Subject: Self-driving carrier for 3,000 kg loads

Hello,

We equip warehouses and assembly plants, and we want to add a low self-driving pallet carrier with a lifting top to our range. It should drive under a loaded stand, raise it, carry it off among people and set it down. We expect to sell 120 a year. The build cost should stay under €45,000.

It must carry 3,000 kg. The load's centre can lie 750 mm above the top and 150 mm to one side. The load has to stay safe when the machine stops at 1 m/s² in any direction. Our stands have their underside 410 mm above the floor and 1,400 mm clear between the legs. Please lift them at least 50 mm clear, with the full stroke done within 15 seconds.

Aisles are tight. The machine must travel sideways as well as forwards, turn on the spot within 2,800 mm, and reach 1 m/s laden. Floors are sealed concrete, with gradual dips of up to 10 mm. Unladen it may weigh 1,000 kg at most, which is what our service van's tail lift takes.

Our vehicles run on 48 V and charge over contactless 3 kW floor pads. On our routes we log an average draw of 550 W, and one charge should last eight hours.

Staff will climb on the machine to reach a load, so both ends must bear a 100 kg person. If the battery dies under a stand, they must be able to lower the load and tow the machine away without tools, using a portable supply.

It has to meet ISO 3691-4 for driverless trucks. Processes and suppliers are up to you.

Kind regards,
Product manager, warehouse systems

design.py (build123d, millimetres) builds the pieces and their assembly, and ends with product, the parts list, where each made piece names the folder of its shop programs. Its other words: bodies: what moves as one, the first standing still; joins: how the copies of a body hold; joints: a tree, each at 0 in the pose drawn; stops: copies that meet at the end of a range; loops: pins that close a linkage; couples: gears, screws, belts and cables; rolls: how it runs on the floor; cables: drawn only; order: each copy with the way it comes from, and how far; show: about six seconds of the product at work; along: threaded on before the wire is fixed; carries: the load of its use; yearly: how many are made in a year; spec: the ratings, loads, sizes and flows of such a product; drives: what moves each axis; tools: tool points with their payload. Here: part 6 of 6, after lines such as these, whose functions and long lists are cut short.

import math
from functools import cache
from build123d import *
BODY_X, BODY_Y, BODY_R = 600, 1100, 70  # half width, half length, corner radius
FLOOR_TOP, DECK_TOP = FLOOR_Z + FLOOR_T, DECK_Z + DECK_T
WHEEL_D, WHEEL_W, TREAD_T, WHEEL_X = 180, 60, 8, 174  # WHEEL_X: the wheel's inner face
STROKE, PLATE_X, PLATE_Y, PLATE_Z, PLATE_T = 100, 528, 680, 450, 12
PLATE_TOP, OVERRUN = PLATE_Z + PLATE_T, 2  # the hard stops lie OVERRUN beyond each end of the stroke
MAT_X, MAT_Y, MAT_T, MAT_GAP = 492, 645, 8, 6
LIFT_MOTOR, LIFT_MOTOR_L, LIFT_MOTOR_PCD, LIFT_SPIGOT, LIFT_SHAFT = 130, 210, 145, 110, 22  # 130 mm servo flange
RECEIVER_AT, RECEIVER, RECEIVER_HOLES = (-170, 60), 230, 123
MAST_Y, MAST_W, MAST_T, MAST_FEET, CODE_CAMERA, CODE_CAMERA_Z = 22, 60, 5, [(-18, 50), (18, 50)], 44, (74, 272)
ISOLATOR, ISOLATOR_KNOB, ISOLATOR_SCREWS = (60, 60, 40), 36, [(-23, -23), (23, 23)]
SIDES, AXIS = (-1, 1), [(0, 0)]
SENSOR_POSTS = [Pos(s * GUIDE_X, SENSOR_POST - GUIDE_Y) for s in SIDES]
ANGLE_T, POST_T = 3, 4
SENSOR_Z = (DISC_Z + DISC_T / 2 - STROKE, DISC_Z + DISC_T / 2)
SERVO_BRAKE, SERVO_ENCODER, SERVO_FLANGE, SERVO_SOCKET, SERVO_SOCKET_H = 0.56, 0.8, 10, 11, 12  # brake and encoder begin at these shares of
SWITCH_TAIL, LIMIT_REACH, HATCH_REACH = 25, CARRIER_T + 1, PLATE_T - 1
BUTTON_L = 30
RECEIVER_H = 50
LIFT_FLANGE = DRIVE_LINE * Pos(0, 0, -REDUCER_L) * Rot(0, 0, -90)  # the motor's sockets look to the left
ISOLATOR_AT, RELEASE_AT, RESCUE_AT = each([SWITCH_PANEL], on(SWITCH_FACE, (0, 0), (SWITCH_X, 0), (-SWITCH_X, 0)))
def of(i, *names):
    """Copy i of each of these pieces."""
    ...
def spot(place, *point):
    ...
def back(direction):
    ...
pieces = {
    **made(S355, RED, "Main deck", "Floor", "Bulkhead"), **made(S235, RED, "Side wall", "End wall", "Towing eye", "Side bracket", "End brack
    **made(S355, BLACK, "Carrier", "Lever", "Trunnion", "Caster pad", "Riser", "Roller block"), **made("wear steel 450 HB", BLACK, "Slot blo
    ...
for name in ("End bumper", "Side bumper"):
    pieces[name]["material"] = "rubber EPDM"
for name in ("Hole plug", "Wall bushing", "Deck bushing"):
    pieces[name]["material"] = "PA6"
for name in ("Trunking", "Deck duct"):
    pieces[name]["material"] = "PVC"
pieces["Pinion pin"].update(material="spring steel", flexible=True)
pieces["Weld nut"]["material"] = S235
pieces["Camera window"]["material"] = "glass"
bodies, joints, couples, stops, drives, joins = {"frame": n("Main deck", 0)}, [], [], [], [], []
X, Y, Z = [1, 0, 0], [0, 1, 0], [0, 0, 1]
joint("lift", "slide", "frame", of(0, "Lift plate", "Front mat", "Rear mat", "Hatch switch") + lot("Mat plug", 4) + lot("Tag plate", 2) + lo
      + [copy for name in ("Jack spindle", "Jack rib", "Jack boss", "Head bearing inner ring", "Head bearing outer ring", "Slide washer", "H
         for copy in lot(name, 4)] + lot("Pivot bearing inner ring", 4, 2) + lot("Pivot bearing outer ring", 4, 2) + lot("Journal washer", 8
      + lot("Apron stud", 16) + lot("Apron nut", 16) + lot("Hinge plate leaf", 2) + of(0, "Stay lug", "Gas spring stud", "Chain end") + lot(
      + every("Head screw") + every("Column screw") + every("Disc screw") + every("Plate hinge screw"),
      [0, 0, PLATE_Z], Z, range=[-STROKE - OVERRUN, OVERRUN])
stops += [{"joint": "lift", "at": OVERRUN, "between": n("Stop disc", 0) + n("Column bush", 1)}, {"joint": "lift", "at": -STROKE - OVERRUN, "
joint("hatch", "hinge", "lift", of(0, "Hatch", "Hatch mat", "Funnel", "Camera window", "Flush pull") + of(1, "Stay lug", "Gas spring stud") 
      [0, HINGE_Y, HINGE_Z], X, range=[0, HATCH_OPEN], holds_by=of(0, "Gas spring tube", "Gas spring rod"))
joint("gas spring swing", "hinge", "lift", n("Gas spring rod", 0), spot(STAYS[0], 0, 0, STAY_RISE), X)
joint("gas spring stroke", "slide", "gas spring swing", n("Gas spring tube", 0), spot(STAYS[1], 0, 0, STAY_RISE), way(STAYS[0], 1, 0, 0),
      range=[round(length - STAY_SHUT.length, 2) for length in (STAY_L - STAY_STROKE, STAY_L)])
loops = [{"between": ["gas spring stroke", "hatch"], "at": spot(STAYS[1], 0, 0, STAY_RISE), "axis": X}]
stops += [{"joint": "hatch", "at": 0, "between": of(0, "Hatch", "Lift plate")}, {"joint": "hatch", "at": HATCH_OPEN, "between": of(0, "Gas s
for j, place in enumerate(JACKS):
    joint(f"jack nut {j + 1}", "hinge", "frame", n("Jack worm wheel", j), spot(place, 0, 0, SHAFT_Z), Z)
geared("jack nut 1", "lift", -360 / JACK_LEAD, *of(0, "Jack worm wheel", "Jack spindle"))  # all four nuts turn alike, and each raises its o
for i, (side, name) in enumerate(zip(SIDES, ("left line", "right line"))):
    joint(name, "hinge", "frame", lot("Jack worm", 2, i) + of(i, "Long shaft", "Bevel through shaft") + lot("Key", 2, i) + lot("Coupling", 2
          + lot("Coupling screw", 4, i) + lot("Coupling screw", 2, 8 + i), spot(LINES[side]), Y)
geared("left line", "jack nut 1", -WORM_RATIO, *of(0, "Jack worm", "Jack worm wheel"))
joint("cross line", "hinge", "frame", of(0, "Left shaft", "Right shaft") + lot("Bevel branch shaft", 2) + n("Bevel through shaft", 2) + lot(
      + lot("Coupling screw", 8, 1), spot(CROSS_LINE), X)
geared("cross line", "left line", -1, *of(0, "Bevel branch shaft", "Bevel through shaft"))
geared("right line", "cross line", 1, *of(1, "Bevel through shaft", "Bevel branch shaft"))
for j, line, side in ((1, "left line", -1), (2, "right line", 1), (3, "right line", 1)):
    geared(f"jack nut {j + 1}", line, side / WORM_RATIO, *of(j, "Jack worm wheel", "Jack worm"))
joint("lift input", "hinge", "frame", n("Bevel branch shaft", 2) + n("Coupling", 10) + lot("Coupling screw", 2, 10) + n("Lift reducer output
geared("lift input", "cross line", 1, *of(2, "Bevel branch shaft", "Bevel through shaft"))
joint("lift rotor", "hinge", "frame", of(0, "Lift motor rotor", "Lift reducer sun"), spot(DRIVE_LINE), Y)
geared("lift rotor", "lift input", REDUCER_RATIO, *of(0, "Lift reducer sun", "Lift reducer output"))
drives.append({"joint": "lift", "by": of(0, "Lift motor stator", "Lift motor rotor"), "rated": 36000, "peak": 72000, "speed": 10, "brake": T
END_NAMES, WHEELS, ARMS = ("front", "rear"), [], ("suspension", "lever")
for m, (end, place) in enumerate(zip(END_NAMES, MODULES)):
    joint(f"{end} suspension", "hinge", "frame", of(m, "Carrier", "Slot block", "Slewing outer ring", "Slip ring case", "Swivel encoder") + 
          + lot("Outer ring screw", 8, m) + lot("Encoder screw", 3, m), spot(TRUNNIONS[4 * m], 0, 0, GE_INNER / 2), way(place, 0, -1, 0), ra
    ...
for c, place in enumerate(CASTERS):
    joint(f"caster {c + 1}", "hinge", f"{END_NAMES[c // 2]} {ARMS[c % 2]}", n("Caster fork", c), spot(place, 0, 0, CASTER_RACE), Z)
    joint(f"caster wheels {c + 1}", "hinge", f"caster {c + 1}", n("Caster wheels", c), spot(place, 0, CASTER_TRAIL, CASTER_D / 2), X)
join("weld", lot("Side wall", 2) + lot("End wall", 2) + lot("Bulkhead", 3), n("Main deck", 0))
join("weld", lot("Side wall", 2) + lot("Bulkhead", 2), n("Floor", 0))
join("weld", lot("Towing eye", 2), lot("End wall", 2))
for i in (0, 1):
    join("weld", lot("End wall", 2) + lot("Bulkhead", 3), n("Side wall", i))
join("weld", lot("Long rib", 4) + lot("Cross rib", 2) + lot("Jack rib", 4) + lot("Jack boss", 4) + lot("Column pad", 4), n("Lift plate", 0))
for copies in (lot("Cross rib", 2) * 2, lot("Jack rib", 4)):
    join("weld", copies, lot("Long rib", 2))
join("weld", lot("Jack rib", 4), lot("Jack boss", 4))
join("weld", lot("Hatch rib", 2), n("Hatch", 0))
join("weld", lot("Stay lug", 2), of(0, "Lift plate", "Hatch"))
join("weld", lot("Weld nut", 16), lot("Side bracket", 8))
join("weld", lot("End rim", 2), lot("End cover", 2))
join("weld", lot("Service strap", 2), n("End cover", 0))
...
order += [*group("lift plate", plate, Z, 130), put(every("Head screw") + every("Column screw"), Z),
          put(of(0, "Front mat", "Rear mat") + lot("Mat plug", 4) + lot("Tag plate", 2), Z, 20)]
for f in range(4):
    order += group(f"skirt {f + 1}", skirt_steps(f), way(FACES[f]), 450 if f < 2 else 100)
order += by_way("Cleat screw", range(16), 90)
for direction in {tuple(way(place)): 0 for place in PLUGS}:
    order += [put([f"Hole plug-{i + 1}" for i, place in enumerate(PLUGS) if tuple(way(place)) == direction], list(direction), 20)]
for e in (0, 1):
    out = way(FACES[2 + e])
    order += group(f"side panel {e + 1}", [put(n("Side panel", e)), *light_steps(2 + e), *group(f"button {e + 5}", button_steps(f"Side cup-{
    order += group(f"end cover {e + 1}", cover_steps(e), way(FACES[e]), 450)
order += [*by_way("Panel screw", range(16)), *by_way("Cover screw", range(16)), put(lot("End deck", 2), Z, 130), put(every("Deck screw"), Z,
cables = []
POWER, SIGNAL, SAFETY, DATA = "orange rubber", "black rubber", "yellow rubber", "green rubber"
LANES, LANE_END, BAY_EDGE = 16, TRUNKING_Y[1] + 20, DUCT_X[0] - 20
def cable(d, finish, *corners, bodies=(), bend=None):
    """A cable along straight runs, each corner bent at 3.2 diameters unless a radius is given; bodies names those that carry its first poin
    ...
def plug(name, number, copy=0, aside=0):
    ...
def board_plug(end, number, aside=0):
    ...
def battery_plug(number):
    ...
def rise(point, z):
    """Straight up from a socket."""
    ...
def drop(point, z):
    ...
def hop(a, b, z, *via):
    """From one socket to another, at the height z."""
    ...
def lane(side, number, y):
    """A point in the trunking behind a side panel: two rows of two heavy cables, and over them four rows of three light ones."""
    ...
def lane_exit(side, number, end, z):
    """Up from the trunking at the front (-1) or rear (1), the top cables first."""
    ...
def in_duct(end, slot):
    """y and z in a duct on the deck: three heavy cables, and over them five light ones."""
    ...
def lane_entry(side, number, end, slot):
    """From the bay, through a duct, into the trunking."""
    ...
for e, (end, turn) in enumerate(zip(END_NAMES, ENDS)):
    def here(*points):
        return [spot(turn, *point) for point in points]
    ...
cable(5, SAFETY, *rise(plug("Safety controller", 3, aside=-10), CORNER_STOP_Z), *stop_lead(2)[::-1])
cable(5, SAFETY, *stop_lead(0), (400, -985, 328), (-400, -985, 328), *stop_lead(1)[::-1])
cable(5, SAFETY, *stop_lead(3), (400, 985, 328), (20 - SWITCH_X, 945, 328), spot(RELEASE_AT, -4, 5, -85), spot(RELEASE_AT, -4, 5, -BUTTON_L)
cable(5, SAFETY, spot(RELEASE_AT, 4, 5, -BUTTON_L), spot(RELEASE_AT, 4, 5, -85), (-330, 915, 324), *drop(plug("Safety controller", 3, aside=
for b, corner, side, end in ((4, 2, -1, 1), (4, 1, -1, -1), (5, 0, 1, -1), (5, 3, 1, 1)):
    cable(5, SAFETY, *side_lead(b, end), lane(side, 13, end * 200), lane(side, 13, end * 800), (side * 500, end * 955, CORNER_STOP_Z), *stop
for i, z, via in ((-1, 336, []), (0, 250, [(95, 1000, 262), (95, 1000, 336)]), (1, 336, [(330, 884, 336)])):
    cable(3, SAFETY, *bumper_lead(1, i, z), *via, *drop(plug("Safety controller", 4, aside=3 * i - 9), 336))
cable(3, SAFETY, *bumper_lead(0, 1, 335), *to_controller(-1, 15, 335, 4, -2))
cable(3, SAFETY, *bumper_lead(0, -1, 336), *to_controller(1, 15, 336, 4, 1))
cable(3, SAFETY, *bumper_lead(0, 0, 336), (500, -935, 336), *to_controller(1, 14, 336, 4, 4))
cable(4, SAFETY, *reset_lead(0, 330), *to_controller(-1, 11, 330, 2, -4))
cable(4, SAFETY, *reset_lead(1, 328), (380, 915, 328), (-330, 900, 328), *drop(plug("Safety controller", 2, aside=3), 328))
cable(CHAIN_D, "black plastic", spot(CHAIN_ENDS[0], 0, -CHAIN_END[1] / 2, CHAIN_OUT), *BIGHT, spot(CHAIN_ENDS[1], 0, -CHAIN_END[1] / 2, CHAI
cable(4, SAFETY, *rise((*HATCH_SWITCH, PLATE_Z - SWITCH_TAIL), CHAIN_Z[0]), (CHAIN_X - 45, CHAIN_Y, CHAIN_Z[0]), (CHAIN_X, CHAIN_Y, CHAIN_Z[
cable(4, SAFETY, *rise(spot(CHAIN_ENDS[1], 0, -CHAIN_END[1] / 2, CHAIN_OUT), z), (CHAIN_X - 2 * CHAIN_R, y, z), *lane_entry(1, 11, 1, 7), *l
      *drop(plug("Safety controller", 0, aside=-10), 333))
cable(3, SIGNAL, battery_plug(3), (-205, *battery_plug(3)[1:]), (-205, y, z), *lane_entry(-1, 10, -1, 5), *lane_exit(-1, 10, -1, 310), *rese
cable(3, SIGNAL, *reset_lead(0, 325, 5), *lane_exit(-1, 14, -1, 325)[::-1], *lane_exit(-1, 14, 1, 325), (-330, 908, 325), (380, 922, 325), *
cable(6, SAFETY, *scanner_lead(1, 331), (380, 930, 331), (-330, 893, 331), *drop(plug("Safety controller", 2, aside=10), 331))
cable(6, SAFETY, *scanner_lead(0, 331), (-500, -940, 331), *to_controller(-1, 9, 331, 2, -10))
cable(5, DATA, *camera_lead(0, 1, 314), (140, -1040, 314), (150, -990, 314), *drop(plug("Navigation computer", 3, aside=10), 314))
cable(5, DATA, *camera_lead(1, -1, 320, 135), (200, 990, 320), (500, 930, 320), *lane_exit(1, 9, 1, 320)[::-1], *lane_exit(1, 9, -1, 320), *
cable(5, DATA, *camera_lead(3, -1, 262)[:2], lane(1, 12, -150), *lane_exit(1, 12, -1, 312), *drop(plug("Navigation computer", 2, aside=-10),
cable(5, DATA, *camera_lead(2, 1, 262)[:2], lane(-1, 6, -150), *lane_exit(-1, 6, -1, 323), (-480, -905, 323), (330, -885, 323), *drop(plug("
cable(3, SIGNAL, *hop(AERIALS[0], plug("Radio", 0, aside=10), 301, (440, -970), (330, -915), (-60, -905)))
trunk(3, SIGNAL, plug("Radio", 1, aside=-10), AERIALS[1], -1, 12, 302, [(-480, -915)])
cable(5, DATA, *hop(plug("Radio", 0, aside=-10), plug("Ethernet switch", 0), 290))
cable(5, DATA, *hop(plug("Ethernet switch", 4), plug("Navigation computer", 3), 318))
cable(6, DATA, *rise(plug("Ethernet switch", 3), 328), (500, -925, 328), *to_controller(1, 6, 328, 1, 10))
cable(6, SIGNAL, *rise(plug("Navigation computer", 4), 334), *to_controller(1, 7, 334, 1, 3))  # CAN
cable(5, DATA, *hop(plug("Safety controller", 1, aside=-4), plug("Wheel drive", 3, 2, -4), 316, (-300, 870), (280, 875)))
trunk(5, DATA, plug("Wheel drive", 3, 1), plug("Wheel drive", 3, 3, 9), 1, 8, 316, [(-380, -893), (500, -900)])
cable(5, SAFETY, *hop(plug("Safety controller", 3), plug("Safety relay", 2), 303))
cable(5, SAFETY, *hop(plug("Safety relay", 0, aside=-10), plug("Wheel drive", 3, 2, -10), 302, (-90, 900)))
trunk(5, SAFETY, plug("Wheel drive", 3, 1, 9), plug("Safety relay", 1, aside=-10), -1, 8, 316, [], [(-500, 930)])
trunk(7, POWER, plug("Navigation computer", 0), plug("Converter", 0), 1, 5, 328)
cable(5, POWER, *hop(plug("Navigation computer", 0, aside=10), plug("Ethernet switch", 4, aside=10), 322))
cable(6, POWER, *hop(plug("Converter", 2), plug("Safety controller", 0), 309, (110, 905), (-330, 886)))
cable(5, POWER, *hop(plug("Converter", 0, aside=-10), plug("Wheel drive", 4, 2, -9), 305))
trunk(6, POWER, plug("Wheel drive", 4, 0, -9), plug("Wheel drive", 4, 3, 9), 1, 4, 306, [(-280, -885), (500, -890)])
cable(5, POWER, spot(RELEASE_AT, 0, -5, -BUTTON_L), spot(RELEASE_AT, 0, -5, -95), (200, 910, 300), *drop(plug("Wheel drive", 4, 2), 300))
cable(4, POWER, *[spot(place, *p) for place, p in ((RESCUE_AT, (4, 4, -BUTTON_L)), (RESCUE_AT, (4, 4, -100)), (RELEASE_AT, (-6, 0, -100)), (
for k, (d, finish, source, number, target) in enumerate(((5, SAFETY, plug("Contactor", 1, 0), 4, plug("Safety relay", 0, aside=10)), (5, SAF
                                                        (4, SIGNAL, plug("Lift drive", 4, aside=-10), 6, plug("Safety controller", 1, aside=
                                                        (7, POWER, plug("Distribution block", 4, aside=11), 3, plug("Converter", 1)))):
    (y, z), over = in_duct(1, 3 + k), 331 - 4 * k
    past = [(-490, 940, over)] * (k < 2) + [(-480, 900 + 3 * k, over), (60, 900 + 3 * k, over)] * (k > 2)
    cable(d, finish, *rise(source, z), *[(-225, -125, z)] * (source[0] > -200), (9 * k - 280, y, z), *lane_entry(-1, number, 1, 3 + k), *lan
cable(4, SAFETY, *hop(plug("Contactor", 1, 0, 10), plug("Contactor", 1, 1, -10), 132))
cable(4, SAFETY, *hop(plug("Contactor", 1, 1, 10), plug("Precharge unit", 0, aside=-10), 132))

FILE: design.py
# 48 V.
BUS = battery_plug(0)[2]
for s, finish in zip(SIDES, (POWER, SIGNAL)):
    x, y, _ = battery_plug(0)
    cable(9, finish, *rise((RECEIVER_AT[0] + 80, y + 10 * s, FLOOR_TOP + RECEIVER_H), BUS), (x, y + 10 * s, BUS))
for k, start in enumerate(([battery_plug(1), (-250, *battery_plug(1)[1:]), (-250, 0, BUS)], [*rise(plug("Main fuse", 0), 195), (-236, -160, 195), (-236, 0, 195)])):
    (y, z), terminal = in_duct(1, k), spot(ISOLATOR_AT, ISOLATOR[0] / 2, 19, 18 * k - 35)
    cable(11, POWER, *start, (start[-1][0], y, z), *lane_entry(-1, 1 + k, 1, k), *lane_exit(-1, 1 + k, 1, 322), (-470, 925 + 14 * k, 322), (-330, *terminal[1:]), terminal)
cable(7, POWER, spot(RESCUE_AT, 3, -4, -BUTTON_L), spot(RESCUE_AT, 3, -4, -80), spot(ISOLATOR_AT, 0, -4, -80), spot(ISOLATOR_AT, 0, -4, -ISOLATOR[2] - ANGLE_T))
cable(7, SIGNAL, spot(RESCUE_AT, -4, 0, -BUTTON_L), spot(RESCUE_AT, -4, 0, -130), (200, 860, 318), *drop(plug("Wheel drive", 2, 2), 318))
cable(11, SIGNAL, battery_plug(2), (-30, *battery_plug(2)[1:]), *drop(plug("Distribution block", 1, aside=8), BUS))
cable(11, POWER, *hop(plug("Main fuse", 1), plug("Contactor", 0, 1), 152))
cable(11, POWER, *hop(plug("Contactor", 2, 1, 8), plug("Contactor", 2, 0, 8), 150))
cable(11, POWER, *hop(plug("Contactor", 0, 0, -8), plug("Distribution block", 0), 180))
cable(4, POWER, *hop(plug("Main fuse", 3), plug("Precharge unit", 0), 100))
cable(4, POWER, *hop(plug("Precharge unit", 1), plug("Distribution block", 0, aside=10), 104, (-140, -120), (-142, -230)))
cable(5, POWER, *hop(plug("Main fuse", 2), plug("Distribution block", 1, aside=-8), 100, (-140, -210)))
cable(10, POWER, *hop(plug("Distribution block", 2), plug("Lift drive", 2, aside=8), 146))
for e, (end, via) in enumerate(((-1, []), (1, [(-220, -60, 150), (-220, 20, 150)]))):
    y, z = in_duct(end, 2)
    cable(11, POWER, *rise(plug("Distribution block", 3 + e), 150), *via, (-220 if e else -250, y, z), *lane_entry(-1, 0, end, 2), *lane_exit(-1, 0, end, 333),
          *([(-340, 868, 333), (320, 868, 333)] if e else []), *drop(plug("Wheel drive", 2, 2 * e, -9), 333))
for k, (d, finish) in enumerate(((11, POWER), (7, DATA))):
    start = spot(LIFT_FLANGE, SERVO_SOCKET * (1 - 2 * k), LIFT_MOTOR / 2 + SERVO_SOCKET_H, 14 - LIFT_MOTOR_L)
    cable(d, finish, start, (plug("Lift drive", k)[0], *start[1:]), *drop(plug("Lift drive", k), start[2]))
cable(7, POWER, *hop(plug("Lift drive", 3, aside=-10), plug("Brake resistor", 0), 275))
# Code cameras, battery data, inertial sensor and lift switches.
for k, z in enumerate(CODE_CAMERA_Z):
    (y, low), over = in_duct(-1, k), 306 - 7 * k
    cable(5, DATA, (10, -CODE_CAMERA / 2, z), (10, -330, z), (275, -330, low), (275, y, low), *lane_entry(1, k, -1, k), *lane_exit(1, k, -1, over),
          (500, -940 - 8 * k, over), *drop(plug("Ethernet switch", 1 + k), over))
cable(5, SIGNAL, battery_plug(3), (-200, *battery_plug(3)[1:]), *drop(plug("Lift drive", 4, aside=5), BUS))
cable(4, SIGNAL, *rise(plug("Inertial sensor", 0), 250), (*lane(1, 10, -70)[:2], 250), lane(1, 10, -200), *lane_exit(1, 10, -1, 306), *drop(plug("Navigation computer", 1), 306))
for e, (side, post) in enumerate(zip(SIDES, SENSOR_POSTS)):
    for k, z in enumerate(SENSOR_Z):
        tail, (y, over), x = spot(post, 0, SWITCH_TAIL, z), in_duct(side, 3 + k), side * (BAY_EDGE - 14 - 6 * k)
        cable(4, SIGNAL, tail, (tail[0], -70, z), *rise((x, -70, z), over), (x, y, over),
              *lane_entry(side, 1 + k, side, 3 + k), *lane_exit(side, 1 + k, side, 317), (side * 500, side * 965, 317), *drop(board_plug(e, 6, -3 * k - 1), 317))


def steer(angle):
    """The wheels of each module run against each other until it stands at the angle; the casters follow."""
    run = angle * (2 * WHEEL_X + WHEEL_W) / WHEEL_D
    return {**{f"{end} swivel": angle for end in END_NAMES}, **{wheel: -run if "right" in wheel else run for wheel in WHEELS}, **{f"caster {c + 1}": angle for c in range(4)}}

product = {
    "name": "Omnidirectional lift-plate pallet AMR, 3000 kg",
    "yearly": 120,
    "pieces": pieces, "bodies": bodies, "joins": joins, "joints": joints, "stops": stops, "loops": loops, "couples": couples, "drives": drives, "cables": cables, "order": order,
    "tools": [{"on": "Lift plate-1", "at": [0, 0, PLATE_TOP + MAT_T], "payload_kg": 3000}],
    "carries": [{"on": of(0, "Front mat", "Rear mat", "Hatch mat"), "newtons": 29430}],
    "rolls": {"along": back(Y), "wheels": [[wheel, f"Tread-{w + 1}"] for w, wheel in enumerate(WHEELS)] + [[f"caster wheels {c + 1}", f"Caster wheels-{c + 1}"] for c in range(4)]},
    "show": [{"move": {"lift": -STROKE}, "seconds": 1}, {"move": {"roll": 600}, "seconds": 1.2}, {"move": {"lift": 0}, "seconds": 1.2}, {"move": {"roll": 0}, "seconds": 1.2},
             {"move": steer(90), "seconds": 1}, {"move": steer(0), "seconds": 0.8}],
    "spec": {"size": [2 * BODY_Y, 2 * BODY_X, PLATE_TOP + MAT_T],  # the body, without bumper and stop buttons
             "volts": 48, "run_hours": 8, "watts": 550, "grams": 800000},
}
